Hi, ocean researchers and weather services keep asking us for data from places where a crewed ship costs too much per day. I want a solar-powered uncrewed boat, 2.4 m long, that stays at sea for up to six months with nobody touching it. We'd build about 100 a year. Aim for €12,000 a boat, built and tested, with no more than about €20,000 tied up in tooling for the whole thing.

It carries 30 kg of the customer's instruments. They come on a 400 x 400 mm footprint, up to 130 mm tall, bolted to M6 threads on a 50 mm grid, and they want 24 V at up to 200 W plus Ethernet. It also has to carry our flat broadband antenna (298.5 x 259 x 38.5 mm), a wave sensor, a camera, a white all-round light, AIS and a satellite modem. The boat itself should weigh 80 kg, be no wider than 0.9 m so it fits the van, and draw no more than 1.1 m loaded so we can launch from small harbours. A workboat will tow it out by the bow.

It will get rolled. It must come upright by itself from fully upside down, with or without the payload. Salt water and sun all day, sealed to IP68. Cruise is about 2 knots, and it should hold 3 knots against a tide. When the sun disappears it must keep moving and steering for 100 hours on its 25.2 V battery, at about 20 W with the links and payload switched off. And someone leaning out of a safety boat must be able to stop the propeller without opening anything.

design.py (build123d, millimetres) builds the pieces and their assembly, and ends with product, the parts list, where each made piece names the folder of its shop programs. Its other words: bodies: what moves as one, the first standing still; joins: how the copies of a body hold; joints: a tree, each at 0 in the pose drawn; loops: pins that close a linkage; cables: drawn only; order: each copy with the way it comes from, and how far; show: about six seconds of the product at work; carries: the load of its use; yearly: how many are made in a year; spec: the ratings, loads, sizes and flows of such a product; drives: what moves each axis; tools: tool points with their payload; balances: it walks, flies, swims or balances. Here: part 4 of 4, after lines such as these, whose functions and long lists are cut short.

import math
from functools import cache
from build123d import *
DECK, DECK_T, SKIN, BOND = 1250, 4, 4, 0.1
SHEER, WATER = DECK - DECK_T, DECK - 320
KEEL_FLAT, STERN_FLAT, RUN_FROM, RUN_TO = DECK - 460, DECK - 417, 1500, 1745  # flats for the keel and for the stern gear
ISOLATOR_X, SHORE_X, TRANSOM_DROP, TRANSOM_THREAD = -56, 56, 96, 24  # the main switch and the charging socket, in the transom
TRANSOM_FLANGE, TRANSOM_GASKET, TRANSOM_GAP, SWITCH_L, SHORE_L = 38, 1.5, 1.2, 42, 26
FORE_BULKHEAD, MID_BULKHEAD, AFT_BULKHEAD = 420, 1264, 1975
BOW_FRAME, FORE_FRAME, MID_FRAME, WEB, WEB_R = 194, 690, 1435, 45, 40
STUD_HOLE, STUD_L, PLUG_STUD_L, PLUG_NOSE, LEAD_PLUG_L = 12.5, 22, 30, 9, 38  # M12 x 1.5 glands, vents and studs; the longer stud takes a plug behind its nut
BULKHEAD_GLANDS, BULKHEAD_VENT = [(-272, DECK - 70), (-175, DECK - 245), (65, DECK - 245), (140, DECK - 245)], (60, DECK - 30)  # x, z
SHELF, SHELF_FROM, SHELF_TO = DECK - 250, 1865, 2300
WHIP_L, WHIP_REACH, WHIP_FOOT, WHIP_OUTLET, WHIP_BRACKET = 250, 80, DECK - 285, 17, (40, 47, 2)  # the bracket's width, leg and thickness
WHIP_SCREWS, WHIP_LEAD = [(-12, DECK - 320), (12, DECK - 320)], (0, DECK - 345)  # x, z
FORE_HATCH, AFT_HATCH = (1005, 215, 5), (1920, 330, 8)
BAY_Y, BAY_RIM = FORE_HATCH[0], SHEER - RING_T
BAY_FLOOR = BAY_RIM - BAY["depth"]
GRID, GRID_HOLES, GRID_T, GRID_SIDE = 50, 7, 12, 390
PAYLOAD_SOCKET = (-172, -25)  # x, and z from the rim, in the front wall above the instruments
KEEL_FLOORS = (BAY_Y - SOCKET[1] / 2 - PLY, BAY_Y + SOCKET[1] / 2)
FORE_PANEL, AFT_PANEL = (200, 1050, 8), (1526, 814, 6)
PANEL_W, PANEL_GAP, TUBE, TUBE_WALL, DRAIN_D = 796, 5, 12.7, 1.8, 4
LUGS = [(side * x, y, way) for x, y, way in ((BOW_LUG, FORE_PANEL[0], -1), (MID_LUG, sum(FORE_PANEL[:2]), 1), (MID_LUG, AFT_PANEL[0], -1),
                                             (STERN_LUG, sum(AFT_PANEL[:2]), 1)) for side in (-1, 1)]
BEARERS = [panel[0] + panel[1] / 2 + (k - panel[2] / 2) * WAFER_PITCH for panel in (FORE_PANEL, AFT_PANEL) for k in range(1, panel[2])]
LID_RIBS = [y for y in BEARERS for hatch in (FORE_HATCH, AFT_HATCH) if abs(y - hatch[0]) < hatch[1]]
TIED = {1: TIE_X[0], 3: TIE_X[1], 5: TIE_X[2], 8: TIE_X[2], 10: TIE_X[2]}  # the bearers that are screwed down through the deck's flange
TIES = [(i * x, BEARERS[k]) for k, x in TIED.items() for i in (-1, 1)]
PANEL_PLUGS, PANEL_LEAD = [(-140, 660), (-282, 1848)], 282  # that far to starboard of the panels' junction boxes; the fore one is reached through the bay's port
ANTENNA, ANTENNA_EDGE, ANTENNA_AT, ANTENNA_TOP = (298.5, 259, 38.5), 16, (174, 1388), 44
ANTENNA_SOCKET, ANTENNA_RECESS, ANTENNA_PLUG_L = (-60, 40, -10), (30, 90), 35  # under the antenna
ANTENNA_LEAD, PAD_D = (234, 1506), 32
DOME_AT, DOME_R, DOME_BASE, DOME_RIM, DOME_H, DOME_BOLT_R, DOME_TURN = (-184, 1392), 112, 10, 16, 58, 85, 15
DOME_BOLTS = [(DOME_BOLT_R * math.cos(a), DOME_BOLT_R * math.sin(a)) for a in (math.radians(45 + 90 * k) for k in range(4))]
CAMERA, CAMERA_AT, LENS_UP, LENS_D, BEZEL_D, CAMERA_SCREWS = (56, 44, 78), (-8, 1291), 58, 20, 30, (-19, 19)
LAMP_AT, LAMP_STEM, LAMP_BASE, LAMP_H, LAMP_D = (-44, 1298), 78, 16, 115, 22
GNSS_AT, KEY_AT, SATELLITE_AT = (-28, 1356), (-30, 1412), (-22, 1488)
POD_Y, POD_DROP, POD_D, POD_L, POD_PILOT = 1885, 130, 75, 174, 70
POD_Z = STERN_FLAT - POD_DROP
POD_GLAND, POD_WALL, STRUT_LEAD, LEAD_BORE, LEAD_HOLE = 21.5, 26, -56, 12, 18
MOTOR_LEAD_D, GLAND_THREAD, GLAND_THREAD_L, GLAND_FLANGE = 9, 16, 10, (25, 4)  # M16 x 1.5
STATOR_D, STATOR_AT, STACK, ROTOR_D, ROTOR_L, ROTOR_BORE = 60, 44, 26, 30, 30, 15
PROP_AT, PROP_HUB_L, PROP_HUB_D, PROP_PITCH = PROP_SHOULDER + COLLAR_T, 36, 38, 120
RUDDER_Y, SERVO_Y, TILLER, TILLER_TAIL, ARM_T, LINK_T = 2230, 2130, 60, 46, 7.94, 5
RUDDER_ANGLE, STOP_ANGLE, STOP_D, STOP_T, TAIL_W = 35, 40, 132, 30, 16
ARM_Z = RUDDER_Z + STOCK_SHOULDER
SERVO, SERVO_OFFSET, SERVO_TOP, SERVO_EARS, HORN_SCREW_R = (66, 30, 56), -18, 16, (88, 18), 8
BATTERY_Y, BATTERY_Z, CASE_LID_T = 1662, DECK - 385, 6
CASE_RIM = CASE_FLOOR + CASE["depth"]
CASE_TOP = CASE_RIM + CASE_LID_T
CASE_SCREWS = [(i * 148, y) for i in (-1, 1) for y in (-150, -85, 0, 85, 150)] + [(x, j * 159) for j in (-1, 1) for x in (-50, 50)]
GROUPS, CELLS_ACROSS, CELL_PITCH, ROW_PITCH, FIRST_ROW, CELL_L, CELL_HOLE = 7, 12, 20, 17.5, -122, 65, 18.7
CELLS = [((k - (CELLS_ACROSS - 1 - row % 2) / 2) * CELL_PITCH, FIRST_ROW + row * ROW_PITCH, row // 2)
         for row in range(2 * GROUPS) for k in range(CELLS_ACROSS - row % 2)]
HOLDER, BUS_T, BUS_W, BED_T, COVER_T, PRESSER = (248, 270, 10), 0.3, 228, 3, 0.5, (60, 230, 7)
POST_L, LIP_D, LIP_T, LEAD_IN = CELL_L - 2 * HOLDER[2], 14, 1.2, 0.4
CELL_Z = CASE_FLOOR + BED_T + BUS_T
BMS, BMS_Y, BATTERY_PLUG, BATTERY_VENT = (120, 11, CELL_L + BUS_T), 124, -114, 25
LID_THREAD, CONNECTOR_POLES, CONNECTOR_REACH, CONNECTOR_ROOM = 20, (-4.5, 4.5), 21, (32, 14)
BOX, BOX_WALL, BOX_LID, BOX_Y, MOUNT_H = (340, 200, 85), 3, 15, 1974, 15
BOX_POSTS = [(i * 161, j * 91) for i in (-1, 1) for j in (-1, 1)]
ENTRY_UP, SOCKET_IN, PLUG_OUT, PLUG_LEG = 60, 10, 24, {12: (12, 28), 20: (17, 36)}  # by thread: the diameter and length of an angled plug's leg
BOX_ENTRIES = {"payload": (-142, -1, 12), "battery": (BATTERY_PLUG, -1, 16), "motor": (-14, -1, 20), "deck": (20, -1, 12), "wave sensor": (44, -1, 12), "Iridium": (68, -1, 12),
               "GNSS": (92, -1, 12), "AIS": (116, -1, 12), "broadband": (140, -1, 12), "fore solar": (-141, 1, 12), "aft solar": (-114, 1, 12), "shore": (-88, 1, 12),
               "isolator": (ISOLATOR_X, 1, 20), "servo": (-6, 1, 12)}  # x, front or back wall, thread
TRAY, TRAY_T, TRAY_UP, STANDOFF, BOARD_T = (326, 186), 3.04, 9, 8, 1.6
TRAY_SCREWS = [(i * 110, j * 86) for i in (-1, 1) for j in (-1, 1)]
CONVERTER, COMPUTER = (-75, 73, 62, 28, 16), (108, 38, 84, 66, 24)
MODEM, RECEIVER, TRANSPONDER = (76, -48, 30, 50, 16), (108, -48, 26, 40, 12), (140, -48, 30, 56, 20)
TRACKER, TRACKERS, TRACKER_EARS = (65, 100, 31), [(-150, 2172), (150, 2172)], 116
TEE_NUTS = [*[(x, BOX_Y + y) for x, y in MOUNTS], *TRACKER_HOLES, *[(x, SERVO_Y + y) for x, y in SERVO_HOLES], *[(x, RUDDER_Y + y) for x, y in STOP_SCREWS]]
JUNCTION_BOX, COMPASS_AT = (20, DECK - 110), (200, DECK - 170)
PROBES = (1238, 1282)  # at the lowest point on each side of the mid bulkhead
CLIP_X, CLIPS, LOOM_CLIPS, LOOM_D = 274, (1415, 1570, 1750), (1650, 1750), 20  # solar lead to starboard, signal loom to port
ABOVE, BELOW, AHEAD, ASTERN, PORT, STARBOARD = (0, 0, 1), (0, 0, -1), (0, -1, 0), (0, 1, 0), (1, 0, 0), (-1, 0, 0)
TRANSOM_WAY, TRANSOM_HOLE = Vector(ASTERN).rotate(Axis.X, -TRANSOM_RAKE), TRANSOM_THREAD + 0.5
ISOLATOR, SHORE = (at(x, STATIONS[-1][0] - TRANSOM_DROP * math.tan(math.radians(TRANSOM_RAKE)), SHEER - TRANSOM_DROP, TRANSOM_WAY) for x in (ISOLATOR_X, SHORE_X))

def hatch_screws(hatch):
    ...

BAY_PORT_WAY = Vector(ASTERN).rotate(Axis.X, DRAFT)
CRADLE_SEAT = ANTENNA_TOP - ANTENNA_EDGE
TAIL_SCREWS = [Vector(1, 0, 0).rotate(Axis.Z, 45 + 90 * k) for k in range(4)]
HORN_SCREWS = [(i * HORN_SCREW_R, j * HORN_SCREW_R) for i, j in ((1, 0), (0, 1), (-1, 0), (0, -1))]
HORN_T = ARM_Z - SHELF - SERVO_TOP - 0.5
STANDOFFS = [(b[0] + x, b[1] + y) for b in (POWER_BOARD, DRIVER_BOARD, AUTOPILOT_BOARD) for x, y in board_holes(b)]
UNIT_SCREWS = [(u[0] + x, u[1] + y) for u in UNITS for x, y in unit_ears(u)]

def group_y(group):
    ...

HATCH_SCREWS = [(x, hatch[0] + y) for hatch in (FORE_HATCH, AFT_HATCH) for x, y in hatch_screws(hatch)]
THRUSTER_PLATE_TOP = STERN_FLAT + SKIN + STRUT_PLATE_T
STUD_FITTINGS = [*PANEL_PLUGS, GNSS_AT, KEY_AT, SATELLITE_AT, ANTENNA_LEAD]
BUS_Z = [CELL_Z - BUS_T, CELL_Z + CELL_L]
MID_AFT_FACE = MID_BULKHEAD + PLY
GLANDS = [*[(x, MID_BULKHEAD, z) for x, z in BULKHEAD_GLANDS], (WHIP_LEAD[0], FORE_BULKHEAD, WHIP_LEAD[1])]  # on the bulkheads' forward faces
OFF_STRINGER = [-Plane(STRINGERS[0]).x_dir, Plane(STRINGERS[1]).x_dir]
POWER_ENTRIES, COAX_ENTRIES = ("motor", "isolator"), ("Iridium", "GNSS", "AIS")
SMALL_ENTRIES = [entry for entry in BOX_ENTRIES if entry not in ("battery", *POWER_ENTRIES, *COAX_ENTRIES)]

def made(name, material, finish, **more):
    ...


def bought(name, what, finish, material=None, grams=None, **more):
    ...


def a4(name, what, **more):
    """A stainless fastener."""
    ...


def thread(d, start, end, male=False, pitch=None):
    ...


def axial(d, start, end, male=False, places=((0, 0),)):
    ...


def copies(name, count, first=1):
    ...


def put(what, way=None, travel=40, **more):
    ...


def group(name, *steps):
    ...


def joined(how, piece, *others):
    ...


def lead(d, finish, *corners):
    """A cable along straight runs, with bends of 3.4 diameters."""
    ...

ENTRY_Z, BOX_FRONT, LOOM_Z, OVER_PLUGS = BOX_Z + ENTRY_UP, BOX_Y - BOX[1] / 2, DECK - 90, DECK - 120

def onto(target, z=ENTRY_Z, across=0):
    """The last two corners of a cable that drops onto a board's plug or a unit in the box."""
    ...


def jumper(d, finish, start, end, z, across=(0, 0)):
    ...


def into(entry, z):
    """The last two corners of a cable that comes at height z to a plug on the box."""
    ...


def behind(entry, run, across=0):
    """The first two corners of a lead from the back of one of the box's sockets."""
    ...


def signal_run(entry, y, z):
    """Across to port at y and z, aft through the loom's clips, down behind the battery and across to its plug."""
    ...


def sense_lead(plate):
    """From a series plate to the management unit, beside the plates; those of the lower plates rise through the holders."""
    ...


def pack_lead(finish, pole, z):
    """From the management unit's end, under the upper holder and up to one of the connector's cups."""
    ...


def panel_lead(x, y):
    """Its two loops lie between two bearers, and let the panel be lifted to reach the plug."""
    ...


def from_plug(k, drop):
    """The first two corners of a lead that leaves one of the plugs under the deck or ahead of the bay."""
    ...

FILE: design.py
def through_gland(k, ahead, astern):
    """Two corners in line with one of the bulkheads' glands."""
    x, y, z = GLANDS[k]
    return (x, y - ahead, z), (x, y + astern, z)


def through_floors(x, z):
    """Two corners in line with the keel floors' lightening holes."""
    return (x, KEEL_FLOORS[0] - 25, z), (x, KEEL_FLOORS[1] + 30, z)


BLUE, BLACK, WHITE, ANODISED, PRINTED = "#1c46a6 paint", "black plastic", "white plastic", "aluminium", "#26282b plastic"
ASA, ALU, A316, ACETAL, FOAM = "ASA", "aluminium 6061-T6", "stainless steel 316", "acetal (POM)", "foam"  # the foams are closed-cell
POWER, SIGNAL, COAX = "#b3261e plastic", "grey plastic", "black rubber"
STUD_THREAD, PLUG_STUD_THREAD, LEAD_GLAND_THREAD = (axial(d, 0, -length, True) for d, length in ((12, STUD_L), (12, PLUG_STUD_L), (GLAND_THREAD, GLAND_THREAD_L)))
ADHESIVE, PENETRATOR = "gap-filling methacrylate adhesive resin", "cable penetrator M16 x 1.5 for 9 mm cable, with compression seal and O-ring flange, IP68 to 100 m"
WAVE_SENSOR, LAMP, CAMERA_UNIT = "wave and weather sensor with GNSS, 5 V 1 W, IP68", "all-round white LED lamp on a stem, 24 V 1 W, IP68", "sealed bullet camera 5 V 1 W"
FORE_SOLAR, AFT_SOLAR = "solar laminate, 48 back-contact wafers, 165 W 28 V", "solar laminate, 36 back-contact wafers, 125 W 21 V"
MOTOR = "frameless brushless motor 60 x 26, 24 V 250 W peak, wound for 1500 rpm, 0.13 N m/A, 0.6 N m lasting, 14 poles, Hall sensors and thermistor, on a water-blocked lead"
KEY_SWITCH = "reed key switch 48 V 0.5 A, M12 stud, IP68"
SERVO_UNIT = "sealed brushless servo 24 V 6 N m, metal gears 280:1, absolute magnetic encoder"
FORE_BEARERS, AFT_BEARERS = FORE_PANEL[2] - 1, AFT_PANEL[2] - 1
FRAMES = {"Fore": [*copies("Fore panel rail", 2), "Bow end bar-1", "Mid end bar-1", *copies("Cross bearer", FORE_BEARERS)],
          "Aft": [*copies("Aft panel rail", 2), "Mid end bar-2", "Stern end bar-1", *copies("Cross bearer", AFT_BEARERS, FORE_BEARERS + 1)]}
TAPES = {"Fore": [*copies("Fore rail tape", 2), *copies("Cross tape", 2), *copies("Cross tape", FORE_BEARERS, 5)],
         "Aft": [*copies("Aft rail tape", 2), *copies("Cross tape", 2, 3), *copies("Cross tape", AFT_BEARERS, FORE_BEARERS + 5)]}
RIBS_OF = {end: [f"Lid rib-{k + 1}" for k, y in enumerate(LID_RIBS) if (y < MID_BULKHEAD) == (end == "Fore")] for end in FRAMES}
BUS_PLATES = [[f"Series plate-{k}" for k in (group, group + 1) if 0 < k < GROUPS] + ["Terminal plate-1"] * (group == 0) + ["Positive plate-1"] * (group == GROUPS - 1)
              for group in range(GROUPS)]
FORE_FRAMES, AFT_FRAMES = ["Fore frame-1", "Fore keel floor-1", "Aft keel floor-1"], ["Mid frame-1", "Fore battery chock-1", "Aft battery chock-1", "Aft bulkhead-1"]


def panel_steps(end, first_lug, first_nut, nuts):
    rail_a, rail_b, fore_bar, aft_bar, *bearers = FRAMES[end]
    return group(f"{end.lower()} panel", put(rail_a), put([fore_bar, aft_bar], PORT), put(bearers, PORT), put(rail_b, PORT),
                 *[step for lug, way, back in ((first_lug, AHEAD, ASTERN), (first_lug + 2, ASTERN, AHEAD)) for step in (
                     put(copies("Panel lug", 2, lug), way), put(copies("Lug screw", 4, 2 * lug - 1), way), put(copies("Lug locknut", 4, 2 * lug - 1), back))],
                 put(TAPES[end], ABOVE), put(f"{end} backing board-1", ABOVE), put([f"{end} solar panel-1", f"{end} solar wafers-1"], ABOVE),
                 put(copies("Rivet nut", nuts, first_nut), BELOW), put([*copies("Bearer spacer", nuts, first_nut), *copies("Lug spacer", 4, first_lug)], BELOW),
                 put([bearer.replace("Cross bearer", "Bearer cushion") for bearer in bearers], BELOW))


def on_wall(part, side):
    """The copies of the box's sockets or plugs on its front or back wall."""
    return [f"{kind} {part}-{k + 1}" for kind, entries in (("Box", SMALL_ENTRIES), ("Coax", COAX_ENTRIES), ("Power", POWER_ENTRIES))
            for k, entry in enumerate(entries) if BOX_ENTRIES[entry][1] == side]


def connector_pair(kind, what, d, grams):
    nose = (0, 0, 4), (0, 0, 13)
    return {**bought(f"{kind} socket", f"keyed panel socket M{d}, {what}, IP68", "nickel", "brass C360", grams, threads=[*axial(d, 0, -SOCKET_IN, True), thread(d, *nose[::-1], True, 1)]),
            **bought(f"{kind} plug", f"keyed angled plug M{d}, {what}, IP68", BLACK, "PA6", grams, threads=[thread(d, *nose, False, 1)])}


product = {
    "name": "Solar-powered uncrewed surface vessel (robot boat)",
    "yearly": 100,
    "pieces": {
        **made("Hull", ASA, BLUE), **made("Deck", ASA, BLUE),
        **{k: v for name in ("Fore bulkhead", "Mid bulkhead", "Aft bulkhead", "Fore keel floor", "Aft keel floor", "Fore battery chock", "Aft battery chock", "Stern shelf",
                                 "Bow frame", "Fore frame", "Mid frame", "Fore stringer", "Aft stringer")
           for k, v in made(name, "plywood", "light grey paint").items()},
        **made("Bow buoyancy foam", FOAM, "#e6dfc3 plastic"), **made("Stern buoyancy foam", FOAM, "#e6dfc3 plastic"),
        **made("Eye plate", A316, BLUE), **made("Backing pad", ASA, WHITE),
        **made("Fore hatch ring", ASA, WHITE), **made("Aft hatch ring", ASA, WHITE),
        **made("Fore hatch gasket", FOAM, "black rubber"), **made("Aft hatch gasket", FOAM, "black rubber"),
        **made("Fore hatch lid", ASA, "#1c46a6 plastic"), **made("Aft hatch lid", ASA, "#1c46a6 plastic"), **made("Lid rib", ASA, WHITE),
        **made("Payload bay", ASA, WHITE), **made("Payload floor", ASA, "grey plastic"), **made("Grid disc", A316, "stainless steel"),
        **made("Keel socket", "PVC", "grey plastic"), **made("Keel spar", A316, "stainless steel"), **made("Keel sleeve", A316, "stainless steel"),
        **made("Lower fin rib", ASA, WHITE), **made("Middle fin rib", ASA, WHITE), **made("Upper fin rib", ASA, WHITE),
        **made("Port fin skin", ASA, BLUE), **made("Starboard fin skin", ASA, BLUE), **made("Ballast bulb", "cast steel", BLUE),
        **{k: v for name in ("Fore panel rail", "Aft panel rail", "Bow end bar", "Mid end bar", "Stern end bar", "Cross bearer")
           for k, v in made(name, ALU, "black paint").items()},
        **made("Fore backing board", ASA, BLACK), **made("Aft backing board", ASA, BLACK), **made("Panel lug", "aluminium 6063-T6", ANODISED),
        **made("Bearer cushion", FOAM, "black rubber"),
        **made("Antenna cradle", "PA12", "#5a6270 plastic"), **made("Antenna keeper", "PA12", "#5a6270 plastic"), **made("Camera housing", "PA12", "#14171c plastic"),
        **made("Pod strut", "PA12", PRINTED), **made("Thruster plate", ASA, WHITE), **made("Thruster post", A316, "stainless steel"),
        **made("Motor housing", ALU, "dark grey aluminium"), **made("End shield", ALU, ANODISED), **made("Motor shaft", "stainless steel 303", "stainless steel"),
        **made("Drive hub", "stainless steel 430", "stainless steel"), **made("Barrier cup", ACETAL, WHITE), **made("Driven hub", A316, "stainless steel"),
        **made("Magnet can", A316, "stainless steel"), **made("Propeller shaft", A316, "stainless steel"), **made("Tail cone", ACETAL, BLACK),
        **made("Bush", ACETAL, WHITE), **made("Thrust collar", A316, "stainless steel"), **made("Propeller", "PA12", PRINTED),
        **made("Rudder tube", "PVC", "grey plastic"), **made("Rudder bush", ACETAL, WHITE), **made("Rudder stock", A316, "stainless steel"), **made("Rudder blade", "PA12", BLUE),
        **made("Tiller", A316, "stainless steel"), **made("Servo arm", A316, "stainless steel"), **made("Drag link", ACETAL, WHITE), **made("Stop block", ACETAL, WHITE),
        **made("Battery case", "ABS V0", BLACK), **made("Battery lid", "ABS V0", BLACK), **made("Battery gasket", FOAM, "black rubber"),
        **made("Cell holder", "ABS V0", BLACK), **made("Upper cell holder", "ABS V0", BLACK), **made("Cell cover", "PC V0", BLACK),
        **made("Series plate", "steel DC01", "nickel"), **made("Terminal plate", "steel DC01", "nickel"), **made("Positive plate", "steel DC01", "nickel"),
        **made("Cell bed", FOAM, "grey plastic"), **made("Cell presser", FOAM, "grey plastic"),
        **made("Battery strap", "aluminium 5052-H32", ANODISED), **made("Strap pad", FOAM, "black rubber"),
        **made("Electronics tray", "aluminium 5052-H32", ANODISED),
        **made("Power board", "FR4", "green plastic"), **made("Motor driver board", "FR4", "green plastic"), **made("Autopilot board", "FR4", "green plastic"),

        # The wafers are silicon, and lie inside their laminate under a clear film
        **bought("Fore solar panel", FORE_SOLAR, "#e4e6ec plastic", "PET", 1400), **bought("Fore solar wafers", FORE_SOLAR, "#363a44 plastic", "glass", 320),
        **bought("Aft solar panel", AFT_SOLAR, "#e4e6ec plastic", "PET", 1100), **bought("Aft solar wafers", AFT_SOLAR, "#363a44 plastic", "glass", 240),
        **bought("Panel connector", "side-entry feed-through connector M12, 2 poles 15 A, IP68", BLACK, "PA6", 18, threads=PLUG_STUD_THREAD),
        **bought("Lead plug", "keyed straight plug M12, 2 poles 15 A or 8 poles, IP68", BLACK, "PA6", 12, threads=axial(12, 0, PLUG_NOSE)),
        **bought("Antenna connector", "side-entry deck connector M12, 2 poles 5 A and Ethernet, IP68", BLACK, "PA6", 18, threads=STUD_THREAD),
        **bought("Payload port", "side-entry feed-through connector M12, 8 poles, with its blanking cap, IP68", BLACK, "PA6", 18, threads=STUD_THREAD),
        **bought("Antenna plug", "sealed push-in plug of the antenna's lead", "black rubber", "rubber NBR", 10),
        **bought("Main switch", "marine battery isolator with a key, 40 A, panel mount M24, IP68", BLACK, "PA6", 70, threads=axial(TRANSOM_THREAD, 0, -SWITCH_L, True)),
        **bought("Shore socket", "sealed 2-pole charging socket M24 with cap, 10 A, IP68", BLACK, "PA6", 35, threads=axial(TRANSOM_THREAD, 0, -SHORE_L, True)),
        **bought("Transom nut", "nylon locknut M24 x 1.5", BLACK, "PA6", threads=axial(TRANSOM_THREAD, 0, 6)),
        **bought("Transom gasket", "flat gasket 24.5 x 37 x 1.5", "black rubber", "rubber EPDM"),
        **{k: v for name in ("Frame bedding", "Bow frame bedding", "Bay bedding") for k, v in bought(name, ADHESIVE, "#d9d2bc plastic", "acrylic").items()},
        **{k: v for name in ("Fore rail tape", "Aft rail tape", "Cross tape") for k, v in bought(name, "double-sided acrylic foam tape 12 x 2", BLACK, FOAM).items()},
        **bought("Bearer spacer", "nylon spacer 4.3 x 15 x 4", BLACK, "PA6"), **bought("Lug spacer", "nylon spacer 8.4 x 18 x 5", BLACK, "PA6"),
        **bought("Broadband antenna", "flat broadband satellite antenna, Starlink Mini, 24 V 30 W, IP67", "#eceaf0 plastic", "PC", 1100),
        **bought("Wave sensor base", WAVE_SENSOR, "#1b222b plastic", ASA, 220, threads=axial(5, 0, DOME_BASE - 1, places=DOME_BOLTS)),
        **bought("Wave sensor dome", WAVE_SENSOR, "clear", "PC", 190), **bought("Wave sensor chassis", WAVE_SENSOR, "#ece8ea plastic", "ABS", 240),
        **bought("Wave sensor latch", WAVE_SENSOR, "#c8ccd4 plastic", "PC", 6),
        **bought("Camera", CAMERA_UNIT, "stainless steel", A316, 45), **bought("Camera lens", CAMERA_UNIT, "#10141c plastic", "glass", 1),
        **bought("Lamp stem", LAMP, "stainless steel", A316, 35, threads=axial(8, 0, -16, True)), **bought("Lamp base", LAMP, BLACK, ASA, 6), **bought("Lamp lens", LAMP, WHITE, "PC", 6),
        **bought("AIS antenna", "helical AIS whip antenna 162 MHz, 250 long, needing no ground plane, on an angle bracket", BLACK, ASA, 170),
        **bought("GNSS antenna", "helical GNSS antenna, M12 stud, IP68", BLACK, ASA, 30, threads=STUD_THREAD),
        **bought("Satellite antenna", "Iridium antenna, M12 stud, IP68", "#24262a plastic", ASA, 110, threads=STUD_THREAD),
        **bought("Stop switch", KEY_SWITCH, "#2a2d28 plastic", ASA, 36, threads=STUD_THREAD), **bought("Stop switch keeper", KEY_SWITCH, "nickel", "mild steel S235", 4),
        **bought("Magnetic key", "neodymium pot magnet 20 x 17 with an eye", "nickel", "mild steel S235", 38),  # a magnet in a steel pot
        **bought("Membrane vent", "PTFE membrane vent M12, long thread, IP68", BLACK, "PA6", 5, threads=STUD_THREAD),
        **bought("Battery vent", "battery vent M20, PTFE membrane under a cap that bursts at 0.2 bar", BLACK, "PA6", 8, threads=axial(LID_THREAD, 0, -CASE_LID_T, True)),
        **bought("Bulkhead vent", "PTFE membrane vent M12, IP68", BLACK, "PA6", 4, threads=axial(12, 0, -15, True)),
        **bought("Inspection port", "watertight screw-out inspection port, 5 inch", WHITE, ASA, 150), **bought("Bay port", "watertight screw-out inspection port, 4 inch", WHITE, ASA, 105),
        **bought("Battery connector", "sealed 2-pole panel connector M20 with plug, 30 A, IP68", BLACK, "PA6", 40, threads=axial(LID_THREAD, 0, -11, True)),
        **bought("Payload connector", "sealed 8-pole panel socket M12, 24 V 10 A and Ethernet", "nickel", "brass C360", 35, threads=PLUG_STUD_THREAD),
        **bought("Junction box", "sealed sensor junction box, 6 ports, IP67", "grey plastic", "PC", 120),
        **bought("Compass", "potted compass and inertial sensor 5 V", BLACK, "ABS", 35), **bought("Leak probe", "potted bilge water sensor", "red plastic", "ABS", 10),
        **bought("Cable clip", "adhesive cable clip 6", BLACK, "PA6"), **bought("Loom clip", "adhesive cable clip 20", BLACK, "PA6"),
        # The anodes are of an aluminium-zinc-indium alloy
        **bought("Anode", "aluminium disc anode 44 x 12", "zinc", ALU), **bought("Pod anode", "aluminium button anode 25 x 10", "zinc", ALU),
        **bought("Motor stator", MOTOR, "copper", "electrical steel M270-35A", 370),
        **bought("Motor rotor", MOTOR, "blackened steel", "mild steel S235", 115),
        **bought("Bearing inner ring", "BEARING 6901-2RS", "steel"), **bought("Bearing outer ring", "BEARING 6901-2RS", "steel"),
        **bought("Wave washer", "bearing preload wave washer 19 x 23.4, 1.5 free", "steel", "spring steel", 0.4, flexible=True),  # drawn flat at its fitted height
        **a4("Shaft key", "DIN 6885 A parallel key 4 x 4 x 10"),
        **bought("Outer magnet ring", "neodymium ring magnet 50 x 46 x 26, N35H, 8 poles", "nickel", "mild steel S235", 59),
        **bought("Inner magnet ring", "neodymium ring magnet 36 x 28 x 26, N35H, 8 poles, Halbach", "nickel", "mild steel S235", 78),
        **{k: v for name, size in (("O-ring", "61x2"), ("Can O-ring", "33.5x1.5"), ("Spar O-ring", "18x2.5"), ("Vent O-ring", "4x1"), ("Gland O-ring", "17x2"), ("Stud O-ring", "15x2"))
           for k, v in bought(name, f"ORING {size}", "black rubber", "rubber NBR").items()},
        **bought("Lip seal", "radial lip seal 15 x 24 x 5", "black rubber", "rubber NBR"),
        **bought("Rudder thrust washer", "nylon washer 15.5 x 32 x 2.5", WHITE, "PA6"),
        **bought("Servo case", SERVO_UNIT, "dark grey aluminium", ALU, 290),
        **bought("Servo output", SERVO_UNIT, "stainless steel", "stainless steel 304", 25, threads=axial(3, 0, -HORN_T, places=HORN_SCREWS)),
        **bought("Cell", "lithium-ion cell 18650, 3.6 V 3.5 Ah, nickel-plated steel can", "#3f8f5a plastic", "steel DC01", 47),
        **bought("Battery management unit", "lithium-ion battery protection board 7S, 25.2 V 80 Ah pack, thermistor and 30 A fuse", "#1d5c33 plastic", "FR4", 110),
        **bought("Holder post", "nylon hexagon spacer M3 x 45", WHITE, "PA6", threads=[*axial(3, 0, 10), *axial(3, POST_L, POST_L - 10)]),
        **bought("Electronics box", "flanged polycarbonate enclosure base 340 x 200 x 85, IP67, tapped for its sockets", "light grey plastic", "PC", 720,
                 threads=[*axial(4, TRAY_UP, TRAY_UP - 7.5, places=TRAY_SCREWS), *axial(4, BOX[2], BOX[2] - 14, places=BOX_POSTS),
                          *[thread(d, (x, side * BOX[1] / 2, ENTRY_UP), (x, side * (BOX[1] / 2 - 7), ENTRY_UP)) for x, side, d in BOX_ENTRIES.values()]]),
        **bought("Electronics lid", "clear enclosure lid 340 x 200 with foamed-in gasket", "clear", "PC", 290),
        **bought("Rubber mount", "anti-vibration mount 15 x 15, M5 male and female", "black rubber", "rubber NR", 9, threads=[*axial(5, 0, -9, True), *axial(5, MOUNT_H, MOUNT_H - 8)]),
        **bought("Solar charge controller", "potted buck-boost MPPT charge controller 29.4 V 8 A, IP68", "#2f7fc4 plastic", "ABS", 280),
        **bought("Payload converter", "buck-boost converter 24 V 200 W", "aluminium", ALU, 70),
        **bought("Communications computer", "embedded computer with Ethernet switch, 24 V 5 W", "dark grey aluminium", ALU, 170),
        **bought("Satellite modem", "Iridium modem 5 V 1 W", "aluminium", ALU, 35), **bought("AIS transponder", "AIS transponder module 24 V 2 W", BLACK, "ABS", 50),
        **bought("GNSS receiver", "GNSS receiver module 5 V 0.3 W, with an antenna splitter", "aluminium", ALU, 25),
        **bought("Bulkhead gland", "cable gland M12 x 1.5, long thread, IP68", BLACK, "PA6", threads=axial(12, 0, -15, True)),
        **bought("Pod gland", f"hard-anodised {PENETRATOR}", "dark grey aluminium", ALU, threads=LEAD_GLAND_THREAD), **a4("Hull gland", f"stainless {PENETRATOR}", threads=LEAD_GLAND_THREAD),
        **bought("Supply gland", "GLAND M16", BLACK, "PA6"),
        **connector_pair("Box", "up to 12 poles or 12 A", 12, 14), **connector_pair("Coax", "coaxial, 50 ohm", 12, 14), **connector_pair("Power", "up to 9 poles, 30 A", 20, 35),

        **a4("Eye bolt", "DIN 580 eye bolt M8, shank 16", threads=axial(8, 0, -16, True)),
        **a4("Tee nut", "tee nut M5 x 8", threads=axial(5, 8, -1.2)), **a4("Chock insert", "screw-in insert for wood M5 x 12", threads=axial(5, 0, -12)),
        **a4("Link screw, thread lock", "ISO 7379 shoulder screw 6 x 6, M5", threads=axial(5, 0, -6, True)),
        **a4("Rivet nut", "flat-head rivet nut M4", threads=axial(4, 2, 8)), **a4("Bearer washer", "mudguard washer 4.3 x 15 x 1.5"),
        **a4("Hub washer", "mudguard washer 4.3 x 18 x 1.5"), **a4("Tiller washer", "DIN 7349 heavy washer 8.4 x 21 x 4"), **a4("Keel washer", "DIN 7349 heavy washer 10.5 x 25 x 4"),
        # The conical washers keep about 2.5 kN a bolt on strut and skin as these settle. They are drawn flat at their fitted height
        **a4("Thruster washer", "ISO 7094 washer 6.6 x 22 x 2"), **a4("Thruster spring washer", "DIN 6796 conical spring washer 6.4 x 14, 2 free"),
        **{k: v for what, names in {
            "INSERT M5x7": ("Hatch insert", "Pad insert"), "INSERT M4x6": ("Keeper insert", "Camera insert", "Disc insert"), "STANDOFF M3x8": ("Standoff",),
            "ISO7380 M3x6": ("Board screw", "Unit screw"), "ISO7380 M3x12": ("Arm screw, thread lock",), "ISO7380 M3x16": ("Holder screw",),
            "ISO7380 M4x6": ("Vent screw, thread lock",), "ISO7380 M4x8": ("Tray screw",), "ISO7380 M4x10": ("Keeper screw, nylon patch",), "ISO7380 M4x12": ("Camera screw", "Hub screw, thread lock"),
            "ISO7380 M4x16": ("Case screw", "Whip screw"), "ISO10642 M4x10": ("Disc screw, nylon patch",), "ISO10642 M4x16": ("Tail screw, nylon patch",), "ISO7380 M4x20": ("Bearer screw, nylon patch",), "ISO7380 M4x25": ("Lug screw",),
            "ISO7380 M5x10": ("Mount screw, nylon patch", "Hatch screw, nylon patch"), "ISO7380 M5x12": ("Wave sensor screw", "Servo screw, thread lock", "Controller screw, nylon patch"),
            "ISO7380 M5x16": ("Cradle screw, nylon patch", "Strap screw, nylon patch"), "ISO4762 M5x40": ("Stop screw, nylon patch",), "ISO4762 M4x25": ("Box lid screw",),
            "ISO4762 M5x16": ("Pod anode screw, nylon patch",), "ISO4762 M5x25": ("Pod screw, thread lock",), "ISO4762 M6x20": ("Thruster bolt, nylon patch",),
            "ISO4762 M6x40": ("Lug bolt",), "ISO4762 M6x30": ("Anode screw, nylon patch", "Bow lug bolt"),
            "ISO4762 M8x40": ("Bulb screw, nylon patch",), "ISO4017 M10x100": ("Keel bolt, nylon patch",),
            "ISO10511 M4": ("Case locknut", "Lug locknut", "Whip locknut"), "ISO7040 M6": ("Panel locknut",), "ISO7040 M8": ("Lamp locknut", "Propeller locknut", "Tiller locknut"), "DIN1587 M6": ("Dome nut, thread lock",),
            "ISO10511 M12x1.5": ("Vent nut", "Payload connector nut", "Payload port nut", "Deck nut"), "ISO4035 M12x1.5": ("Bulkhead vent nut", "Gland nut"),
            "ISO7089 M6": ("Flange washer",), "ISO7089 M8": ("Propeller washer",), "mudguard washer 6.4 x 18 x 1.6": ("Lug washer",),
            "ISO 8750 coiled spring pin 3 x 20": ("Drive pin",), "ISO 8750 coiled spring pin 4 x 22": ("Rudder pin",),
        }.items() for name in names for k, v in a4(name, what).items()},
    },
    "bodies": {
        "hull": ["Hull-1"],
        # The rotor and the wet shaft do not touch: the magnet rings couple them through the barrier cup, and slip at about 3.7 N m. They are one body here
        "propeller": ["Motor rotor-1", "Motor shaft-1", *copies("Bearing inner ring", 2), "Shaft key-1", "Drive hub-1", "Outer magnet ring-1", "Hub washer-1", "Hub screw, thread lock-1",
                      "Driven hub-1", "Inner magnet ring-1", "Magnet can-1", "Can O-ring-1", "Vent O-ring-1", "Vent screw, thread lock-1", "Propeller shaft-1", *copies("Drive pin", 2),
                      "Thrust collar-1", "Propeller-1", "Propeller washer-1", "Propeller locknut-1"],
        "rudder": ["Rudder stock-1", "Rudder blade-1", *copies("Rudder pin", 2), "Tiller-1", "Tiller washer-1", "Tiller locknut-1", "Link screw, thread lock-2"],
        "servo arm": ["Servo output-1", "Servo arm-1", *copies("Arm screw, thread lock", 4), "Link screw, thread lock-1"],
        "drag link": ["Drag link-1"],
    },
    "joins": [
        *joined("glue", "Hull-1", "Deck-1", "Keel socket-1", "Thruster plate-1", "Rudder tube-1", "Eye plate-1", *copies("Leak probe", 2)),
        *joined("glue", "Frame bedding-1", "Hull-1", "Deck-1", "Aft hatch ring-1", "Fore bulkhead-1", "Mid bulkhead-1", *FORE_FRAMES, *AFT_FRAMES,
                *copies("Fore stringer", 2), *copies("Aft stringer", 2), "Stern shelf-1"),
        *joined("glue", "Bow frame bedding-1", "Hull-1", "Deck-1", "Bow frame-1"),
        *joined("glue", "Deck-1", "Fore hatch ring-1", "Aft hatch ring-1", *copies("Backing pad", 4), *copies("Cable clip", len(CLIPS)), *copies("Loom clip", len(LOOM_CLIPS))),
        *[join for end in FRAMES for join in joined("glue", f"{end} hatch lid-1", *RIBS_OF[end])],
        *joined("glue", "Thruster plate-1", *copies("Thruster post", 4)),
        *joined("glue", "Deck-1", "Wave sensor base-1", "Camera housing-1", "Lamp stem-1"),  # screwed down on a bed of marine sealant
        *joined("glue", "Keel socket-1", "Fore keel floor-1", "Aft keel floor-1"),
        *joined("glue", "Payload bay-1", "Fore hatch ring-1", "Payload floor-1", "Bay port-1"),
        *joined("glue", "Bay bedding-1", "Payload bay-1", "Keel socket-1", "Fore keel floor-1", "Aft keel floor-1"),
        *joined("glue", "Stern shelf-1", "Aft bulkhead-1", "Rudder tube-1"), *joined("glue", "Fore bulkhead-1", "Bow buoyancy foam-1"),
        *joined("glue", "Mid bulkhead-1", "Junction box-1", "Compass-1", "Inspection port-1"), ["Stern buoyancy foam-1", "Aft bulkhead-1", "glue"],
        *joined("press", "Stern shelf-1", *copies("Tee nut", len(TEE_NUTS))),  # their prongs bite into the wood
        *joined("glue", "Fore battery chock-1", *copies("Chock insert", 2)), *joined("glue", "Aft battery chock-1", *copies("Chock insert", 2, 3)),  # screwed in with epoxy
        # The inserts in plastics are knurled and melted in
        *[[f"Hatch insert-{k + 1}", "Fore hatch ring-1" if y < MID_BULKHEAD else "Aft hatch ring-1", "press"] for k, (_, y) in enumerate(HATCH_SCREWS)],
        *[[f"Pad insert-{k}", f"Backing pad-{k}", "press"] for k in range(1, 5)],
        *joined("press", "Payload floor-1", *copies("Disc insert", 4)),
        *joined("press", "Antenna cradle-1", *copies("Keeper insert", 4)), *joined("press", "Camera housing-1", *copies("Camera insert", 2)),
        ["Camera-1", "Camera housing-1", "glue"], ["Magnetic key-1", "Stop switch keeper-1", "magnet"], ["Antenna plug-1", "Broadband antenna-1", "press"],
        *[join for rib in ("Lower", "Middle", "Upper") for join in joined("glue", f"{rib} fin rib-1", *copies("Keel spar", 2), "Port fin skin-1", "Starboard fin skin-1")],
        ["Port fin skin-1", "Starboard fin skin-1", "glue"],
        # The panel frames are TIG welded, and their seams dressed flush.
        *[[bar, rail, "weld"] for frame in FRAMES.values() for rail in frame[:2] for bar in frame[2:]],
        *[[strip, tube, "glue"] for end in FRAMES for strip, tube in zip(TAPES[end], FRAMES[end])],
        *[join for end in FRAMES for join in joined("glue", f"{end} backing board-1", f"{end} solar panel-1", *TAPES[end])],
        *[[f"Rivet nut-{2 * k + side}", f"Cross bearer-{bearer + 1}", "crimp"] for k, bearer in enumerate(TIED) for side in (1, 2)],
        *[[f"Bearer spacer-{k + 1}", f"Rivet nut-{k + 1}", "glue"] for k in range(len(TIES))],
        *[[f"Lug spacer-{k + 1}", f"Panel lug-{k + 1}", "glue"] for k in range(len(LUGS))],
        *[[f"Bearer cushion-{k + 1}", f"Cross bearer-{k + 1}", "glue"] for k in range(len(BEARERS))],  # self-adhesive
        ["Motor stator-1", "Motor housing-1", "glue"],
        ["Motor rotor-1", "Motor shaft-1", "glue"], *joined("press", "Motor shaft-1", *copies("Bearing inner ring", 2)),
        ["Outer magnet ring-1", "Drive hub-1", "glue"], *joined("glue", "Inner magnet ring-1", "Driven hub-1", "Magnet can-1"), ["Magnet can-1", "Driven hub-1", "glue"],
        *joined("press", "Propeller shaft-1", *copies("Drive pin", 2)), *joined("press", "Tail cone-1", *copies("Bush", 2)),
        *joined("press", "Rudder tube-1", *copies("Rudder bush", 2), *copies("Lip seal", 2)),
        ["Rudder blade-1", "Rudder stock-1", "glue"], *joined("press", "Rudder stock-1", *copies("Rudder pin", 2)),
        *[[f"Cell-{k + 1}", plate, "weld"] for k, cell in enumerate(CELLS) for plate in BUS_PLATES[cell[2]]],  # resistance spot welds
        ["Positive plate-1", "Battery management unit-1", "solder"], *joined("glue", "Cell cover-1", "Series plate-2", "Series plate-4", "Series plate-6"),
        ["Cell bed-1", "Battery case-1", "glue"], *joined("glue", "Battery lid-1", *copies("Cell presser", 2), *copies("Strap pad", 2)),  # self-adhesive
        *joined("press", "Electronics tray-1", *copies("Standoff", len(STANDOFFS))),
    ],
    "joints": [
        {"name": "propeller", "type": "hinge", "on": "hull", "moves": "propeller", "at": [0, POD_Y + PROP_AT, POD_Z], "axis": list(AHEAD)},
        {"name": "rudder", "type": "hinge", "on": "hull", "moves": "rudder", "at": [0, RUDDER_Y, STERN_FLAT], "axis": [0, 0, 1], "range": [-RUDDER_ANGLE, RUDDER_ANGLE]},
        {"name": "servo", "type": "hinge", "on": "hull", "moves": "servo arm", "at": [0, SERVO_Y, ARM_Z], "axis": [0, 0, 1]},
        {"name": "link", "type": "hinge", "on": "rudder", "moves": "drag link", "at": [TILLER, RUDDER_Y, ARM_Z + ARM_T], "axis": [0, 0, 1]},
    ],
    "loops": [{"between": ["drag link", "servo arm"], "at": [TILLER, SERVO_Y, ARM_Z + ARM_T], "axis": [0, 0, 1]}],
    "drives": [
        # 2 knots take 690 rpm and 0.2 N m, 3 knots 0.46 N m. The driver holds the phases to 11.5 A, the peak, which the propeller takes near 1500 rpm.
        {"joint": "propeller", "by": ["Motor stator-1", "Motor rotor-1"], "rated": 0.5, "peak": 1.5, "speed": 9000, "brake": False},
        {"joint": "rudder", "by": ["Servo case-1", "Servo output-1"], "rated": 4, "peak": 6, "speed": 60, "brake": False},  # one to one, through the drag link
    ],
    "tools": [{"on": "Payload floor-1", "at": [0, BAY_Y, BAY_FLOOR + GRID_T], "payload_kg": 30}],
    "balances": True,  # it floats

    # Supply rails
    #   Pack, 25.2 V (21 to 29.4), 30 A fuse in the management unit: 2 x 2.5 mm2 through the plug in its lid to the power board. Each group's sense lead has a 1 A fuse at its plate.
    #   Solar, 28 V 6 A fore and 21 V 6 A aft: 2 x 1 mm2 through a deck connector and a charge controller each, to the pack through 10 A fuses.
    #   Shore, 29.4 V 8 A from a charger: 2 x 1 mm2 from the capped socket in the transom, to the pack through a 10 A fuse and an ideal diode. Without a charger the socket is dead.
    #   Main, 25 A: 2 x 2.5 mm2 from the pack to the main switch in the transom and back. Every rail below lies behind it.
    #   Drive, 25.2 V, 15 A fuse, relay and soft start: 2 x 1.5 mm2 to the motor driver, which makes its own 12 V and 3.3 V.
    #     The motor takes 3.9 A rated and 11.5 A peak; 3 x 1.5 mm2 share a cable with its Hall sensors and thermistor. It has no brake.
    #   Steering, 25.2 V, 3 A fuse, taken from the drive rail: through the autopilot's plug to the servo, with its pulse and its encoder's answer.
    #   Control, 25.2 V, 2 A fuse: to the autopilot, which makes 5 V and 3.3 V for itself, the GNSS receiver and the Iridium modem. These two rails stay in the box.
    #     Deck, 12 cores to the junction box: the stop key and the switched lamp each behind a 0.25 A fuse; camera and compass each on a short-proof 5 V regulator of its own, behind a 0.5 A fuse.
    #     The compass's bus leaves through a buffer that the autopilot can shut, and the two leak probes are read through 22k.
    #   Radio, 25.2 V, 2 A fuse, switched by the autopilot: to the computer, which feeds the wave sensor and the AIS transponder.
    #   Broadband, 25.2 V, 3 A fuse, switched by the autopilot: to the antenna, with Ethernet from the computer.
    #   Payload, 25.2 V, 15 A fuse, switched by the autopilot: through the converter, 24 V 200 W, with Ethernet to the socket in the bay. The Ethernet pairs pass the converter by; their lead is drawn to it
    #   Stop: the key's reed switch feeds the relay's coil and the soft start's transistors, so pulling the key cuts both drives twice over. The autopilot can open the relay too, and reads its contact back.
    "cables": [
        lead(4, COAX, (0, group_y(0) - 21, BUS_Z[1] + BUS_T + COVER_T + 2), (0, BATTERY_Y + BMS_Y, BUS_Z[1] + BUS_T + COVER_T + 2)),
        *[sense_lead(plate) for plate in range(GROUPS - 1)],
        pack_lead(COAX, CONNECTOR_POLES[0], CELL_Z + 30), pack_lead(POWER, CONNECTOR_POLES[1], CELL_Z + 38),
        lead(9, POWER, (BATTERY_PLUG, BATTERY_Y + BMS_Y, CASE_TOP + 42), (BATTERY_PLUG, BATTERY_Y + BMS_Y, ENTRY_Z), *onto("battery")),
        lead(9, POWER, (ISOLATOR * Pos(0, 0, -SWITCH_L)).position, *into("isolator", SHEER - TRANSOM_DROP)),
        lead(5, POWER, (SHORE * Pos(0, 0, -SHORE_L)).position, (SHORE_X, 2200, DECK - 80), (BOX_ENTRIES["shore"][0], 2170, DECK - 80), *into("shore", DECK - 80)),
        *[panel_lead(x, y) for x, y in PANEL_PLUGS],
        lead(5, COAX, *from_plug(0, 60), (-108, 800, DECK - 260), *through_floors(-108, DECK - 260), (-232, 1140, DECK - 225), *through_gland(0, 45, 46),
             (-CLIP_X, CLIPS[0] - 30, SHEER - 6), (-CLIP_X, CLIPS[-1] + 20, SHEER - 6), (-262, 1820, DECK - 60),
             (-190, 1900, LOOM_Z), (-190, 2110, OVER_PLUGS), (-165, 2195, ENTRY_Z), (-165, 2195, SHELF + TRACKER[2])),
        lead(5, COAX, *from_plug(1, 20), (-202, 1930, DECK - 85), (-202, 2260, DECK - 130), (100, 2260, DECK - 130),
             (160, 2195, ENTRY_Z), (160, 2195, SHELF + TRACKER[2])),
        lead(5, POWER, (BOX_ENTRIES["fore solar"][0], 2140, SHELF + TRACKER[2]), (BOX_ENTRIES["fore solar"][0], 2140, OVER_PLUGS), *into("fore solar", OVER_PLUGS)),
        lead(5, POWER, (140, 2155, SHELF + TRACKER[2]), (140, 2155, OVER_PLUGS), (BOX_ENTRIES["aft solar"][0], 2155, OVER_PLUGS), *into("aft solar", OVER_PLUGS)),
        # The motor's own lead runs without a joint through both glands and the strut. Its crimped contacts pass them, and click into the box's keyed plug last.
        lead(MOTOR_LEAD_D, COAX, (0, POD_Y + STATOR_AT - 7.5, POD_Z + POD_GLAND), *[(0, POD_Y + STRUT_LEAD, z) for z in (POD_Z + POD_GLAND, THRUSTER_PLATE_TOP + 40)], *into("motor", CASE_RIM)),
        lead(5, SIGNAL, (-36, SERVO_Y + 8, SHELF + SERVO_TOP), (-36, SERVO_Y + 8, OVER_PLUGS), *into("servo", OVER_PLUGS)),
        lead(6, POWER, *from_plug(2, 22), (PAYLOAD_SOCKET[0], 710, DECK - 190), *through_floors(-130, DECK - 281), *through_gland(1, 60, 116), (-194, 1500, SHELF + 12), (-194, BOX_FRONT - PLUG_OUT, SHELF + 12), *into("payload", SHELF + 12)),
        lead(6, COAX, *[(ANTENNA_AT[0] + ANTENNA_SOCKET[0], y, DECK + CRADLE_SEAT + ANTENNA_SOCKET[2]) for y in (ANTENNA_AT[1] + ANTENNA_SOCKET[1] + ANTENNA_PLUG_L, ANTENNA_LEAD[1])],
             (ANTENNA_LEAD[0] - 12, ANTENNA_LEAD[1], DECK + 9)),
        lead(6, SIGNAL, (*ANTENNA_LEAD, DECK - STUD_L), (*ANTENNA_LEAD, DECK - 55), *signal_run("broadband", 1550, DECK - 55)),
        lead(5, SIGNAL, (*DOME_AT, DECK), (*DOME_AT, DECK - 70), (DOME_AT[0], 1470, DECK - 70), *signal_run("wave sensor", 1470, DECK - 70)),
        lead(5, COAX, (*SATELLITE_AT, DECK - STUD_L), (*SATELLITE_AT, DECK - 42), *signal_run("Iridium", 1480, DECK - 42)),
        lead(3, COAX, (*GNSS_AT, DECK - STUD_L), (*GNSS_AT, DECK - 62), (100, 1460, DECK - 62), *signal_run("GNSS", 1460, DECK - 62)),
        lead(5, COAX, (0, BOW_FRAME - WHIP_REACH, WHIP_FOOT - WHIP_OUTLET), (0, BOW_FRAME - WHIP_REACH, WHIP_LEAD[1]), through_gland(4, 0, 60)[1], *through_floors(120, DECK - 280),
             *through_gland(3, 60, 66), (140, 1455, OVER_PLUGS), *signal_run("AIS", 1455, OVER_PLUGS)),
        lead(6, SIGNAL, (JUNCTION_BOX[0], MID_AFT_FACE + 60, JUNCTION_BOX[1]), (JUNCTION_BOX[0], 1480, JUNCTION_BOX[1]), *signal_run("deck", 1480, LOOM_Z)),
        lead(3, SIGNAL, (CAMERA_AT[0], CAMERA_AT[1] + 2, DECK + LENS_UP), (CAMERA_AT[0], CAMERA_AT[1] + 14, DECK + LENS_UP), (CAMERA_AT[0], CAMERA_AT[1] + 14, DECK + 35), (*CAMERA_AT, DECK + 12), (*CAMERA_AT, JUNCTION_BOX[1] + 25)),
        lead(4, SIGNAL, (*LAMP_AT, DECK - 16), (*LAMP_AT, DECK - 35), (-25, LAMP_AT[1], DECK - 60), (-25, LAMP_AT[1], JUNCTION_BOX[1] + 25)),
        lead(4, POWER, (*KEY_AT, DECK - STUD_L), (*KEY_AT, JUNCTION_BOX[1]), (-20, 1370, JUNCTION_BOX[1]), (-20, MID_AFT_FACE + 60, JUNCTION_BOX[1])),
        lead(4, SIGNAL, (COMPASS_AT[0], MID_AFT_FACE + 18, COMPASS_AT[1]), (COMPASS_AT[0], MID_AFT_FACE + 45, COMPASS_AT[1]), (130, MID_AFT_FACE + 45, JUNCTION_BOX[1]), (JUNCTION_BOX[0] + 55, MID_AFT_FACE + 45, JUNCTION_BOX[1])),
        lead(4, SIGNAL, (0, PROBES[0], KEEL_FLAT + SKIN + 10), (0, PROBES[0], KEEL_FLAT + 60), (BULKHEAD_GLANDS[2][0], PROBES[0], KEEL_FLAT + 140), (BULKHEAD_GLANDS[2][0], PROBES[0], BULKHEAD_GLANDS[2][1]),
             (BULKHEAD_GLANDS[2][0], 1315, BULKHEAD_GLANDS[2][1]), (BULKHEAD_GLANDS[2][0], 1315, JUNCTION_BOX[1] - 25)),
        lead(4, SIGNAL, (0, PROBES[1], KEEL_FLAT + SKIN + 10), (0, PROBES[1], KEEL_FLAT + 60), (45, MID_AFT_FACE + 15, KEEL_FLAT + 140), (45, MID_AFT_FACE + 15, JUNCTION_BOX[1] - 25)),

        # In the box
        lead(9, POWER, *behind("isolator", 24), *onto("isolator")), *[lead(5, POWER, *behind(entry, 12), *onto(entry)) for entry in ("fore solar", "aft solar", "shore")],
        *[lead(2.8, POWER, *behind("motor", 14 + 3 * k, -3 * k), *onto("motor", ENTRY_Z - 3 * k, 7.62 * k)) for k in (-1, 0, 1)],
        lead(4, SIGNAL, *behind("motor", 24, -7), *onto("motor sensors")), lead(4, SIGNAL, behind("servo", 0)[0], *onto("servo")), lead(5, SIGNAL, *behind("deck", 40), *onto("deck")),
        lead(6, POWER, *behind("payload", 50), *onto(CONVERTER, ENTRY_Z + 22, -18)), lead(5, SIGNAL, *behind("wave sensor", 30), *onto(COMPUTER, across=-30)),
        lead(5, COAX, *behind("Iridium", 12), *onto(MODEM, across=-8)), lead(3, COAX, *behind("GNSS", 12), *onto(RECEIVER, across=-8)), lead(5, COAX, *behind("AIS", 12), *onto(TRANSPONDER, across=-2)),
        lead(4, SIGNAL, *behind("broadband", 12, 2), *onto(COMPUTER, across=36)),
        lead(4, POWER, *behind("broadband", 12, -2), (138, BOX_Y - 30, ENTRY_Z + 20), *onto("broadband", ENTRY_Z + 20)),
        jumper(6, POWER, "drive", "driver supply", ENTRY_Z - 15), jumper(5, POWER, "control", "autopilot supply", ENTRY_Z - 15),
        jumper(6, POWER, "payload", CONVERTER, ENTRY_Z - 8, (0, 22)), jumper(4, POWER, "radio", COMPUTER, ENTRY_Z + 14, (0, -15)),
        jumper(3, SIGNAL, "drive signal", "driver signal", ENTRY_Z - 15), jumper(3, SIGNAL, "computer", COMPUTER, ENTRY_Z - 8, (0, -38)),
        jumper(3, SIGNAL, MODEM, "modem", ENTRY_Z - 8, (6, 0)), jumper(3, SIGNAL, RECEIVER, "GNSS", ENTRY_Z + 7), jumper(3, COAX, RECEIVER, TRANSPONDER, ENTRY_Z - 12, (8, 6)),
        jumper(3, SIGNAL, TRANSPONDER, COMPUTER, ENTRY_Z - 8, (11, 15)), jumper(3, SIGNAL, CONVERTER, COMPUTER, ENTRY_Z + 26, (0, 8)),
    ],
    "order": [
        put("Hull-1"),
        group("thruster plate", put("Thruster plate-1"), put(copies("Thruster post", 4), ABOVE)),
        put("@thruster plate", ABOVE, 500), put(["Keel socket-1", *copies("Leak probe", 2)], ABOVE, 500),
        # The frames are slotted into their stringers on the bench. The keel floors go down on either side of the socket, and the rest follows from them.
        group("fore frames", put("Fore stringer-1"), put(FORE_FRAMES, OFF_STRINGER[0]), put("Fore stringer-2", OFF_STRINGER[1])),
        group("aft frames", put("Aft stringer-1"), put(AFT_FRAMES, OFF_STRINGER[0]), put("Aft stringer-2", OFF_STRINGER[1]), put(copies("Chock insert", 4), ABOVE)),
        group("fore bulkhead", put("Fore bulkhead-1"), put("Bulkhead gland-5", ASTERN), put("Gland nut-5", AHEAD)),
        group("bow frame", put("Bow frame-1"), put("AIS antenna-1", AHEAD), put(copies("Whip screw", 2), ASTERN), put(copies("Whip locknut", 2), AHEAD)),
        put("@fore frames", ABOVE, 500), put("@fore bulkhead", ABOVE, 500), put("Mid bulkhead-1", ABOVE, 500), put("@aft frames", ABOVE, 500), put("@bow frame", ABOVE, 500),
        put(["Stern buoyancy foam-1", "Junction box-1", "Compass-1"], ABOVE, 500), put("Bow buoyancy foam-1", ABOVE, 500),
        *[put(what, path=[[0, 80, 0], [0, 0, 400]]) for what in (copies("Stud O-ring", 2, 11), [*copies("Bulkhead gland", 4), *copies("Bulkhead vent", 2), "Inspection port-1"])],
        put([*copies("Gland nut", 4), *copies("Bulkhead vent nut", 2)], path=[[0, -25, 0], [0, 0, 300]]),
        group("rudder tube", put("Rudder tube-1"), put("Rudder bush-1", BELOW), put("Rudder bush-2", ABOVE), put("Lip seal-1", ABOVE), put("Lip seal-2", ABOVE)),
        put("@rudder tube", ABOVE, 500),
        group("shelf", put("Stern shelf-1"), put(copies("Tee nut", len(TEE_NUTS)), BELOW), put(copies("Rubber mount", 4), ABOVE)),
        put("@shelf", ABOVE, 300), put(["Frame bedding-1", "Bow frame bedding-1"], in_place="poured"),
        put(copies("Transom gasket", 2), TRANSOM_WAY), put(["Main switch-1", "Shore socket-1"], TRANSOM_WAY, 60),
        put(copies("Transom nut", 2), path=[list(TRANSOM_WAY * -45), [0, 0, 150]]),
        group("fore ring", put("Fore hatch ring-1"), put(copies("Hatch insert", len(hatch_screws(FORE_HATCH))), ABOVE)),
        group("aft ring", put("Aft hatch ring-1"), put(copies("Hatch insert", len(hatch_screws(AFT_HATCH)), len(hatch_screws(FORE_HATCH)) + 1), ABOVE)),
        *[group(f"pad {k}", put(f"Backing pad-{k}"), put(f"Pad insert-{k}", ABOVE)) for k in range(1, 5)],
        group("floor", put("Payload floor-1"), put(copies("Disc insert", 4), ABOVE)),
        group("bay", put("Payload bay-1"), put("@floor", ABOVE, 200), *[put(what, path=[list(BAY_PORT_WAY * 35), [0, 0, 200]]) for what in ("Stud O-ring-10", "Payload connector-1")],
              put("Payload connector nut-1", -BAY_PORT_WAY)),
        group("camera", put("Camera housing-1"), put(copies("Camera insert", 2), BELOW), put(["Camera-1", "Camera lens-1"], AHEAD)),
        group("deck", put("Deck-1"), put("@fore ring", BELOW), put("@aft ring", BELOW), *[put(f"@pad {k}", BELOW) for k in range(1, 5)], put("@bay", BELOW),
              put([*copies("Cable clip", len(CLIPS)), *copies("Loom clip", len(LOOM_CLIPS))], BELOW, 200),
              put(["Wave sensor base-1", "Wave sensor dome-1", "Wave sensor chassis-1", *copies("Wave sensor latch", 4)], ABOVE), put(copies("Wave sensor screw", 4), BELOW, 200),
              put("@camera", ABOVE), put(copies("Camera screw", 2), BELOW, 200), put(["Lamp stem-1", "Lamp base-1", "Lamp lens-1"], ABOVE, 100),
              put(copies("Stud O-ring", len(STUD_FITTINGS)), ABOVE, 120), put([*copies("Panel connector", 2), "GNSS antenna-1", "Stop switch-1", "Stop switch keeper-1", "Satellite antenna-1", "Antenna connector-1"], ABOVE, 120),
              put(["Lamp locknut-1", *copies("Deck nut", len(STUD_FITTINGS))], BELOW, 200), put("Lead plug-2", BELOW, 200)),
        # The fore compartment's leads are laid while the hull is open, and are plugged in through the bay's port.
        put("Bay bedding-1", in_place="poured"), put("@deck", ABOVE, 250),
        put("Lead plug-1", path=[[0, 0, -65], [40, 0, 0], [0, 200, 0], [0, 0, 200]]), put("Lead plug-3", path=[list(BAY_PORT_WAY * -15), [0, 0, -64], [72, 0, 0], [0, 150, 0], [0, 0, 200]]),
        put("Bay port-1", path=[list(BAY_PORT_WAY * 30), [0, 0, 200]]),
        put("Eye plate-1", path=[[0, 0, -14], [0, -220, 0]]), put(copies("Eye bolt", 2), ABOVE),

        group("rotor", put("Motor shaft-1"), put("Motor rotor-1", ASTERN, 70), put(["Bearing inner ring-1", "Bearing outer ring-1"], AHEAD),
              put(["Bearing inner ring-2", "Bearing outer ring-2"], ASTERN), put("Shaft key-1", STARBOARD)),
        group("outer coupling", put("Drive hub-1"), put("Outer magnet ring-1", ASTERN)),
        group("cup", put("Barrier cup-1"), put(copies("O-ring", 2), ASTERN)),
        group("wet shaft", put("Driven hub-1"), put("Can O-ring-1", AHEAD), put("Inner magnet ring-1", AHEAD), put("Magnet can-1", AHEAD),
              put("Vent O-ring-1", ASTERN), put("Vent screw, thread lock-1", ASTERN, 50), put("Propeller shaft-1", ASTERN), put("Drive pin-1", PORT)),
        group("tail", put("Tail cone-1"), put("Bush-1", AHEAD), put("Bush-2", ASTERN), put("@wet shaft", AHEAD, 140), put("Thrust collar-1", ASTERN, 70), put("Drive pin-2", PORT),
              put("Propeller-1", ASTERN, 70), put("Propeller washer-1", ASTERN), put("Propeller locknut-1", ASTERN)),
        # The stator's lead goes ahead of it through the housing's wall, and then through the gland, the strut and the hull.
        group("thruster", put("Motor housing-1"), put("Wave washer-1", ASTERN, 170), put("Motor stator-1", ASTERN, 170), put("Gland O-ring-1", AHEAD), put("Pod gland-1", AHEAD), put("@rotor", ASTERN, 170),
              put("End shield-1", ASTERN, 110), put("@outer coupling", ASTERN, 100), put("Hub washer-1", ASTERN, 90),
              put("Hub screw, thread lock-1", ASTERN, 90), put("@cup", ASTERN, 80), put("@tail", ASTERN, 80),
              *[put(f"Tail screw, nylon patch-{k + 1}", (-way.X, 0, way.Y)) for k, way in enumerate(TAIL_SCREWS)],
              put("Pod strut-1", AHEAD, 100), put(copies("Pod screw, thread lock", 4), AHEAD, 120), put("Pod anode-1", BELOW), put("Pod anode screw, nylon patch-1", BELOW)),
        put("@thruster", BELOW, 100), put(copies("Thruster washer", 4), BELOW), put(copies("Thruster spring washer", 4), BELOW), put(copies("Thruster bolt, nylon patch", 4), BELOW),
        put("Gland O-ring-2", ABOVE, 420), put("Hull gland-1", ABOVE, 420),

        group("rudder", put("Rudder stock-1"), put("Rudder blade-1", BELOW, 140), put(copies("Rudder pin", 2), PORT)),
        put("@rudder", BELOW, 230), put("Rudder thrust washer-1", ABOVE, 260), put("Tiller-1", ABOVE, 260), put("Tiller washer-1", ABOVE, 260), put("Tiller locknut-1", ABOVE, 260),
        *[put(what, path=[[0, 0, 70], [0, -60, 0], [0, 0, 220]]) for what in ("Stop block-1", copies("Stop screw, nylon patch", 2))],
        put(["Servo case-1", "Servo output-1"], ABOVE, 320), put(copies("Solar charge controller", 2), ABOVE, 280),
        put([*copies("Servo screw, thread lock", 4), *copies("Controller screw, nylon patch", 4)], ABOVE, 280),
        put("Servo arm-1", ABOVE, 260), put(copies("Arm screw, thread lock", 4), ABOVE, 260), put("Drag link-1", ABOVE, 260), put(copies("Link screw, thread lock", 2), ABOVE, 260),

        group("pack", put("Cell holder-1"), put(copies("Holder post", 4), ABOVE), put([f"Holder screw-{k}" for k in (1, 3, 5, 7)], BELOW), put(copies("Cell", len(CELLS)), ABOVE, 80),
              put("Upper cell holder-1", ABOVE), put([f"Holder screw-{k}" for k in (2, 4, 6, 8)], ABOVE),
              put(["Series plate-1", "Series plate-3", "Series plate-5", "Positive plate-1"], BELOW), put(["Series plate-2", "Series plate-4", "Series plate-6", "Terminal plate-1"], ABOVE),
              put(["Cell cover-1", "Battery management unit-1"], ABOVE, 80)),
        group("battery", put("Battery case-1"), put("Cell bed-1", ABOVE, 90), put("@pack", ABOVE, 90), put([*copies("Cell presser", 2), "Battery gasket-1"], ABOVE),
              put("Battery lid-1", ABOVE), put([*copies("Case screw", len(CASE_SCREWS)), "Battery connector-1", "Battery vent-1"], ABOVE),
              put(copies("Case locknut", len(CASE_SCREWS)), BELOW, 90)),

        group("tray", put("Electronics tray-1"), put(copies("Standoff", len(STANDOFFS)), BELOW),
              put(["Power board-1", "Motor driver board-1", "Autopilot board-1", "Payload converter-1", "Communications computer-1", "Satellite modem-1", "GNSS receiver-1", "AIS transponder-1"], ABOVE),
              put([*copies("Board screw", len(STANDOFFS)), *copies("Unit screw", len(UNIT_SCREWS))], ABOVE)),
        group("electronics", put("Electronics box-1"), put("@tray", ABOVE, 100), put(copies("Tray screw", 4), ABOVE, 100),
              put([*on_wall("socket", -1), "Supply gland-1"], AHEAD), put(on_wall("socket", 1), ASTERN)),
        put("@electronics", ABOVE, 270), put(copies("Mount screw, nylon patch", 4), ABOVE, 270), put("Electronics lid-1", ABOVE, 180), put(copies("Box lid screw", 4), ABOVE, 180),
        put(on_wall("plug", -1), path=[[0, -15, 0], [0, 0, 250]]), put(on_wall("plug", 1), path=[[0, 15, 0], [0, 0, 250]]),
        put("@battery", path=[[0, 0, 265], [0, 130, 0], [0, 0, 200]]),
        put(copies("Strap pad", 2), ABOVE, 330), put(copies("Battery strap", 2), ABOVE, 330), put(copies("Strap screw, nylon patch", 4), ABOVE, 330),

        group("keel", put("Lower fin rib-1"), put(copies("Keel spar", 2), ABOVE, 200), put("Middle fin rib-1", ABOVE, 550), put("Upper fin rib-1", ABOVE, 300),
              put("Port fin skin-1", PORT), put("Starboard fin skin-1", STARBOARD), put("Ballast bulb-1", BELOW, 60), put(copies("Bulb screw, nylon patch", 2), BELOW, 100),
              put("Anode-1", PORT), put("Anode screw, nylon patch-1", PORT), put(["Spar O-ring-1", "Spar O-ring-3"], ABOVE, 60), put(["Spar O-ring-2", "Spar O-ring-4"], ABOVE, 60)),
        put("@keel", BELOW, 200), put(copies("Keel sleeve", 2), ABOVE, 300), put(copies("Keel washer", 2), ABOVE, 220), put(copies("Keel bolt, nylon patch", 2), ABOVE, 330),
        put(copies("Grid disc", 2), ABOVE, 220), put(copies("Disc screw, nylon patch", 4), ABOVE, 220),

        group("fore lid", put("Fore hatch lid-1"), put(["Stud O-ring-7", "Stud O-ring-9"], ABOVE), put(["Membrane vent-1", "Payload port-1"], ABOVE), put(["Vent nut-1", "Payload port nut-1", *RIBS_OF["Fore"]], BELOW)),
        group("aft lid", put("Aft hatch lid-1"), put("Stud O-ring-8", ABOVE), put("Membrane vent-2", ABOVE), put(["Vent nut-2", *RIBS_OF["Aft"]], BELOW)),
        put(["Fore hatch gasket-1", "Aft hatch gasket-1"], ABOVE), put("@fore lid", ABOVE, 60), put("@aft lid", ABOVE, 60), put(copies("Hatch screw, nylon patch", len(HATCH_SCREWS)), ABOVE),
        panel_steps("Fore", 1, 1, 6), panel_steps("Aft", 5, 7, 4),
        put("@fore panel", ABOVE, 130), put("@aft panel", ABOVE, 130),
        put(copies("Flange washer", 6), BELOW), put([*copies("Lug bolt", 6), *copies("Bow lug bolt", 2)], BELOW, 55), put(copies("Lug washer", 8), ABOVE),
        put([*copies("Dome nut, thread lock", 2), *copies("Panel locknut", 6)], ABOVE),
        put(copies("Bearer washer", len(TIES)), BELOW, 25), put(copies("Bearer screw, nylon patch", len(TIES)), BELOW, 25),
        group("antenna", put("Broadband antenna-1"), put("Antenna plug-1", ASTERN)),
        group("cradle", put("Antenna cradle-1"), put(copies("Keeper insert", 2), PORT), put(copies("Keeper insert", 2, 3), STARBOARD)),
        put("@cradle", ABOVE, 130), put(copies("Cradle screw, nylon patch", 4), ABOVE, 60), put("@antenna", ABOVE, 130), put(copies("Antenna keeper", 4), ABOVE, 60),
        put(copies("Keeper screw, nylon patch", 2), PORT), put(copies("Keeper screw, nylon patch", 2, 3), path=[[-12, 0, 0], [0, 0, 110]]),
        put("Magnetic key-1", ABOVE, 60),
    ],
    "show": [
        {"move": {"propeller": 720}, "seconds": 1.2, "steady": True},
        {"move": {"propeller": 1800, "rudder": RUDDER_ANGLE}, "seconds": 1.4, "steady": True},
        {"move": {"propeller": 3600, "rudder": -RUDDER_ANGLE}, "seconds": 2.2, "steady": True},
        {"move": {"propeller": 4680, "rudder": 0}, "seconds": 1.4, "steady": True},
    ],
    "carries": [{"on": ["Payload floor-1"], "newtons": 300}],
    "spec": {"size": [2400, PANEL_W, None], "grams": 80000, "volts": 25.2, "watts": 20, "run_hours": 100, "ip": 68, "use": "boat, outdoor, salt water", "rpm": 1500},
}
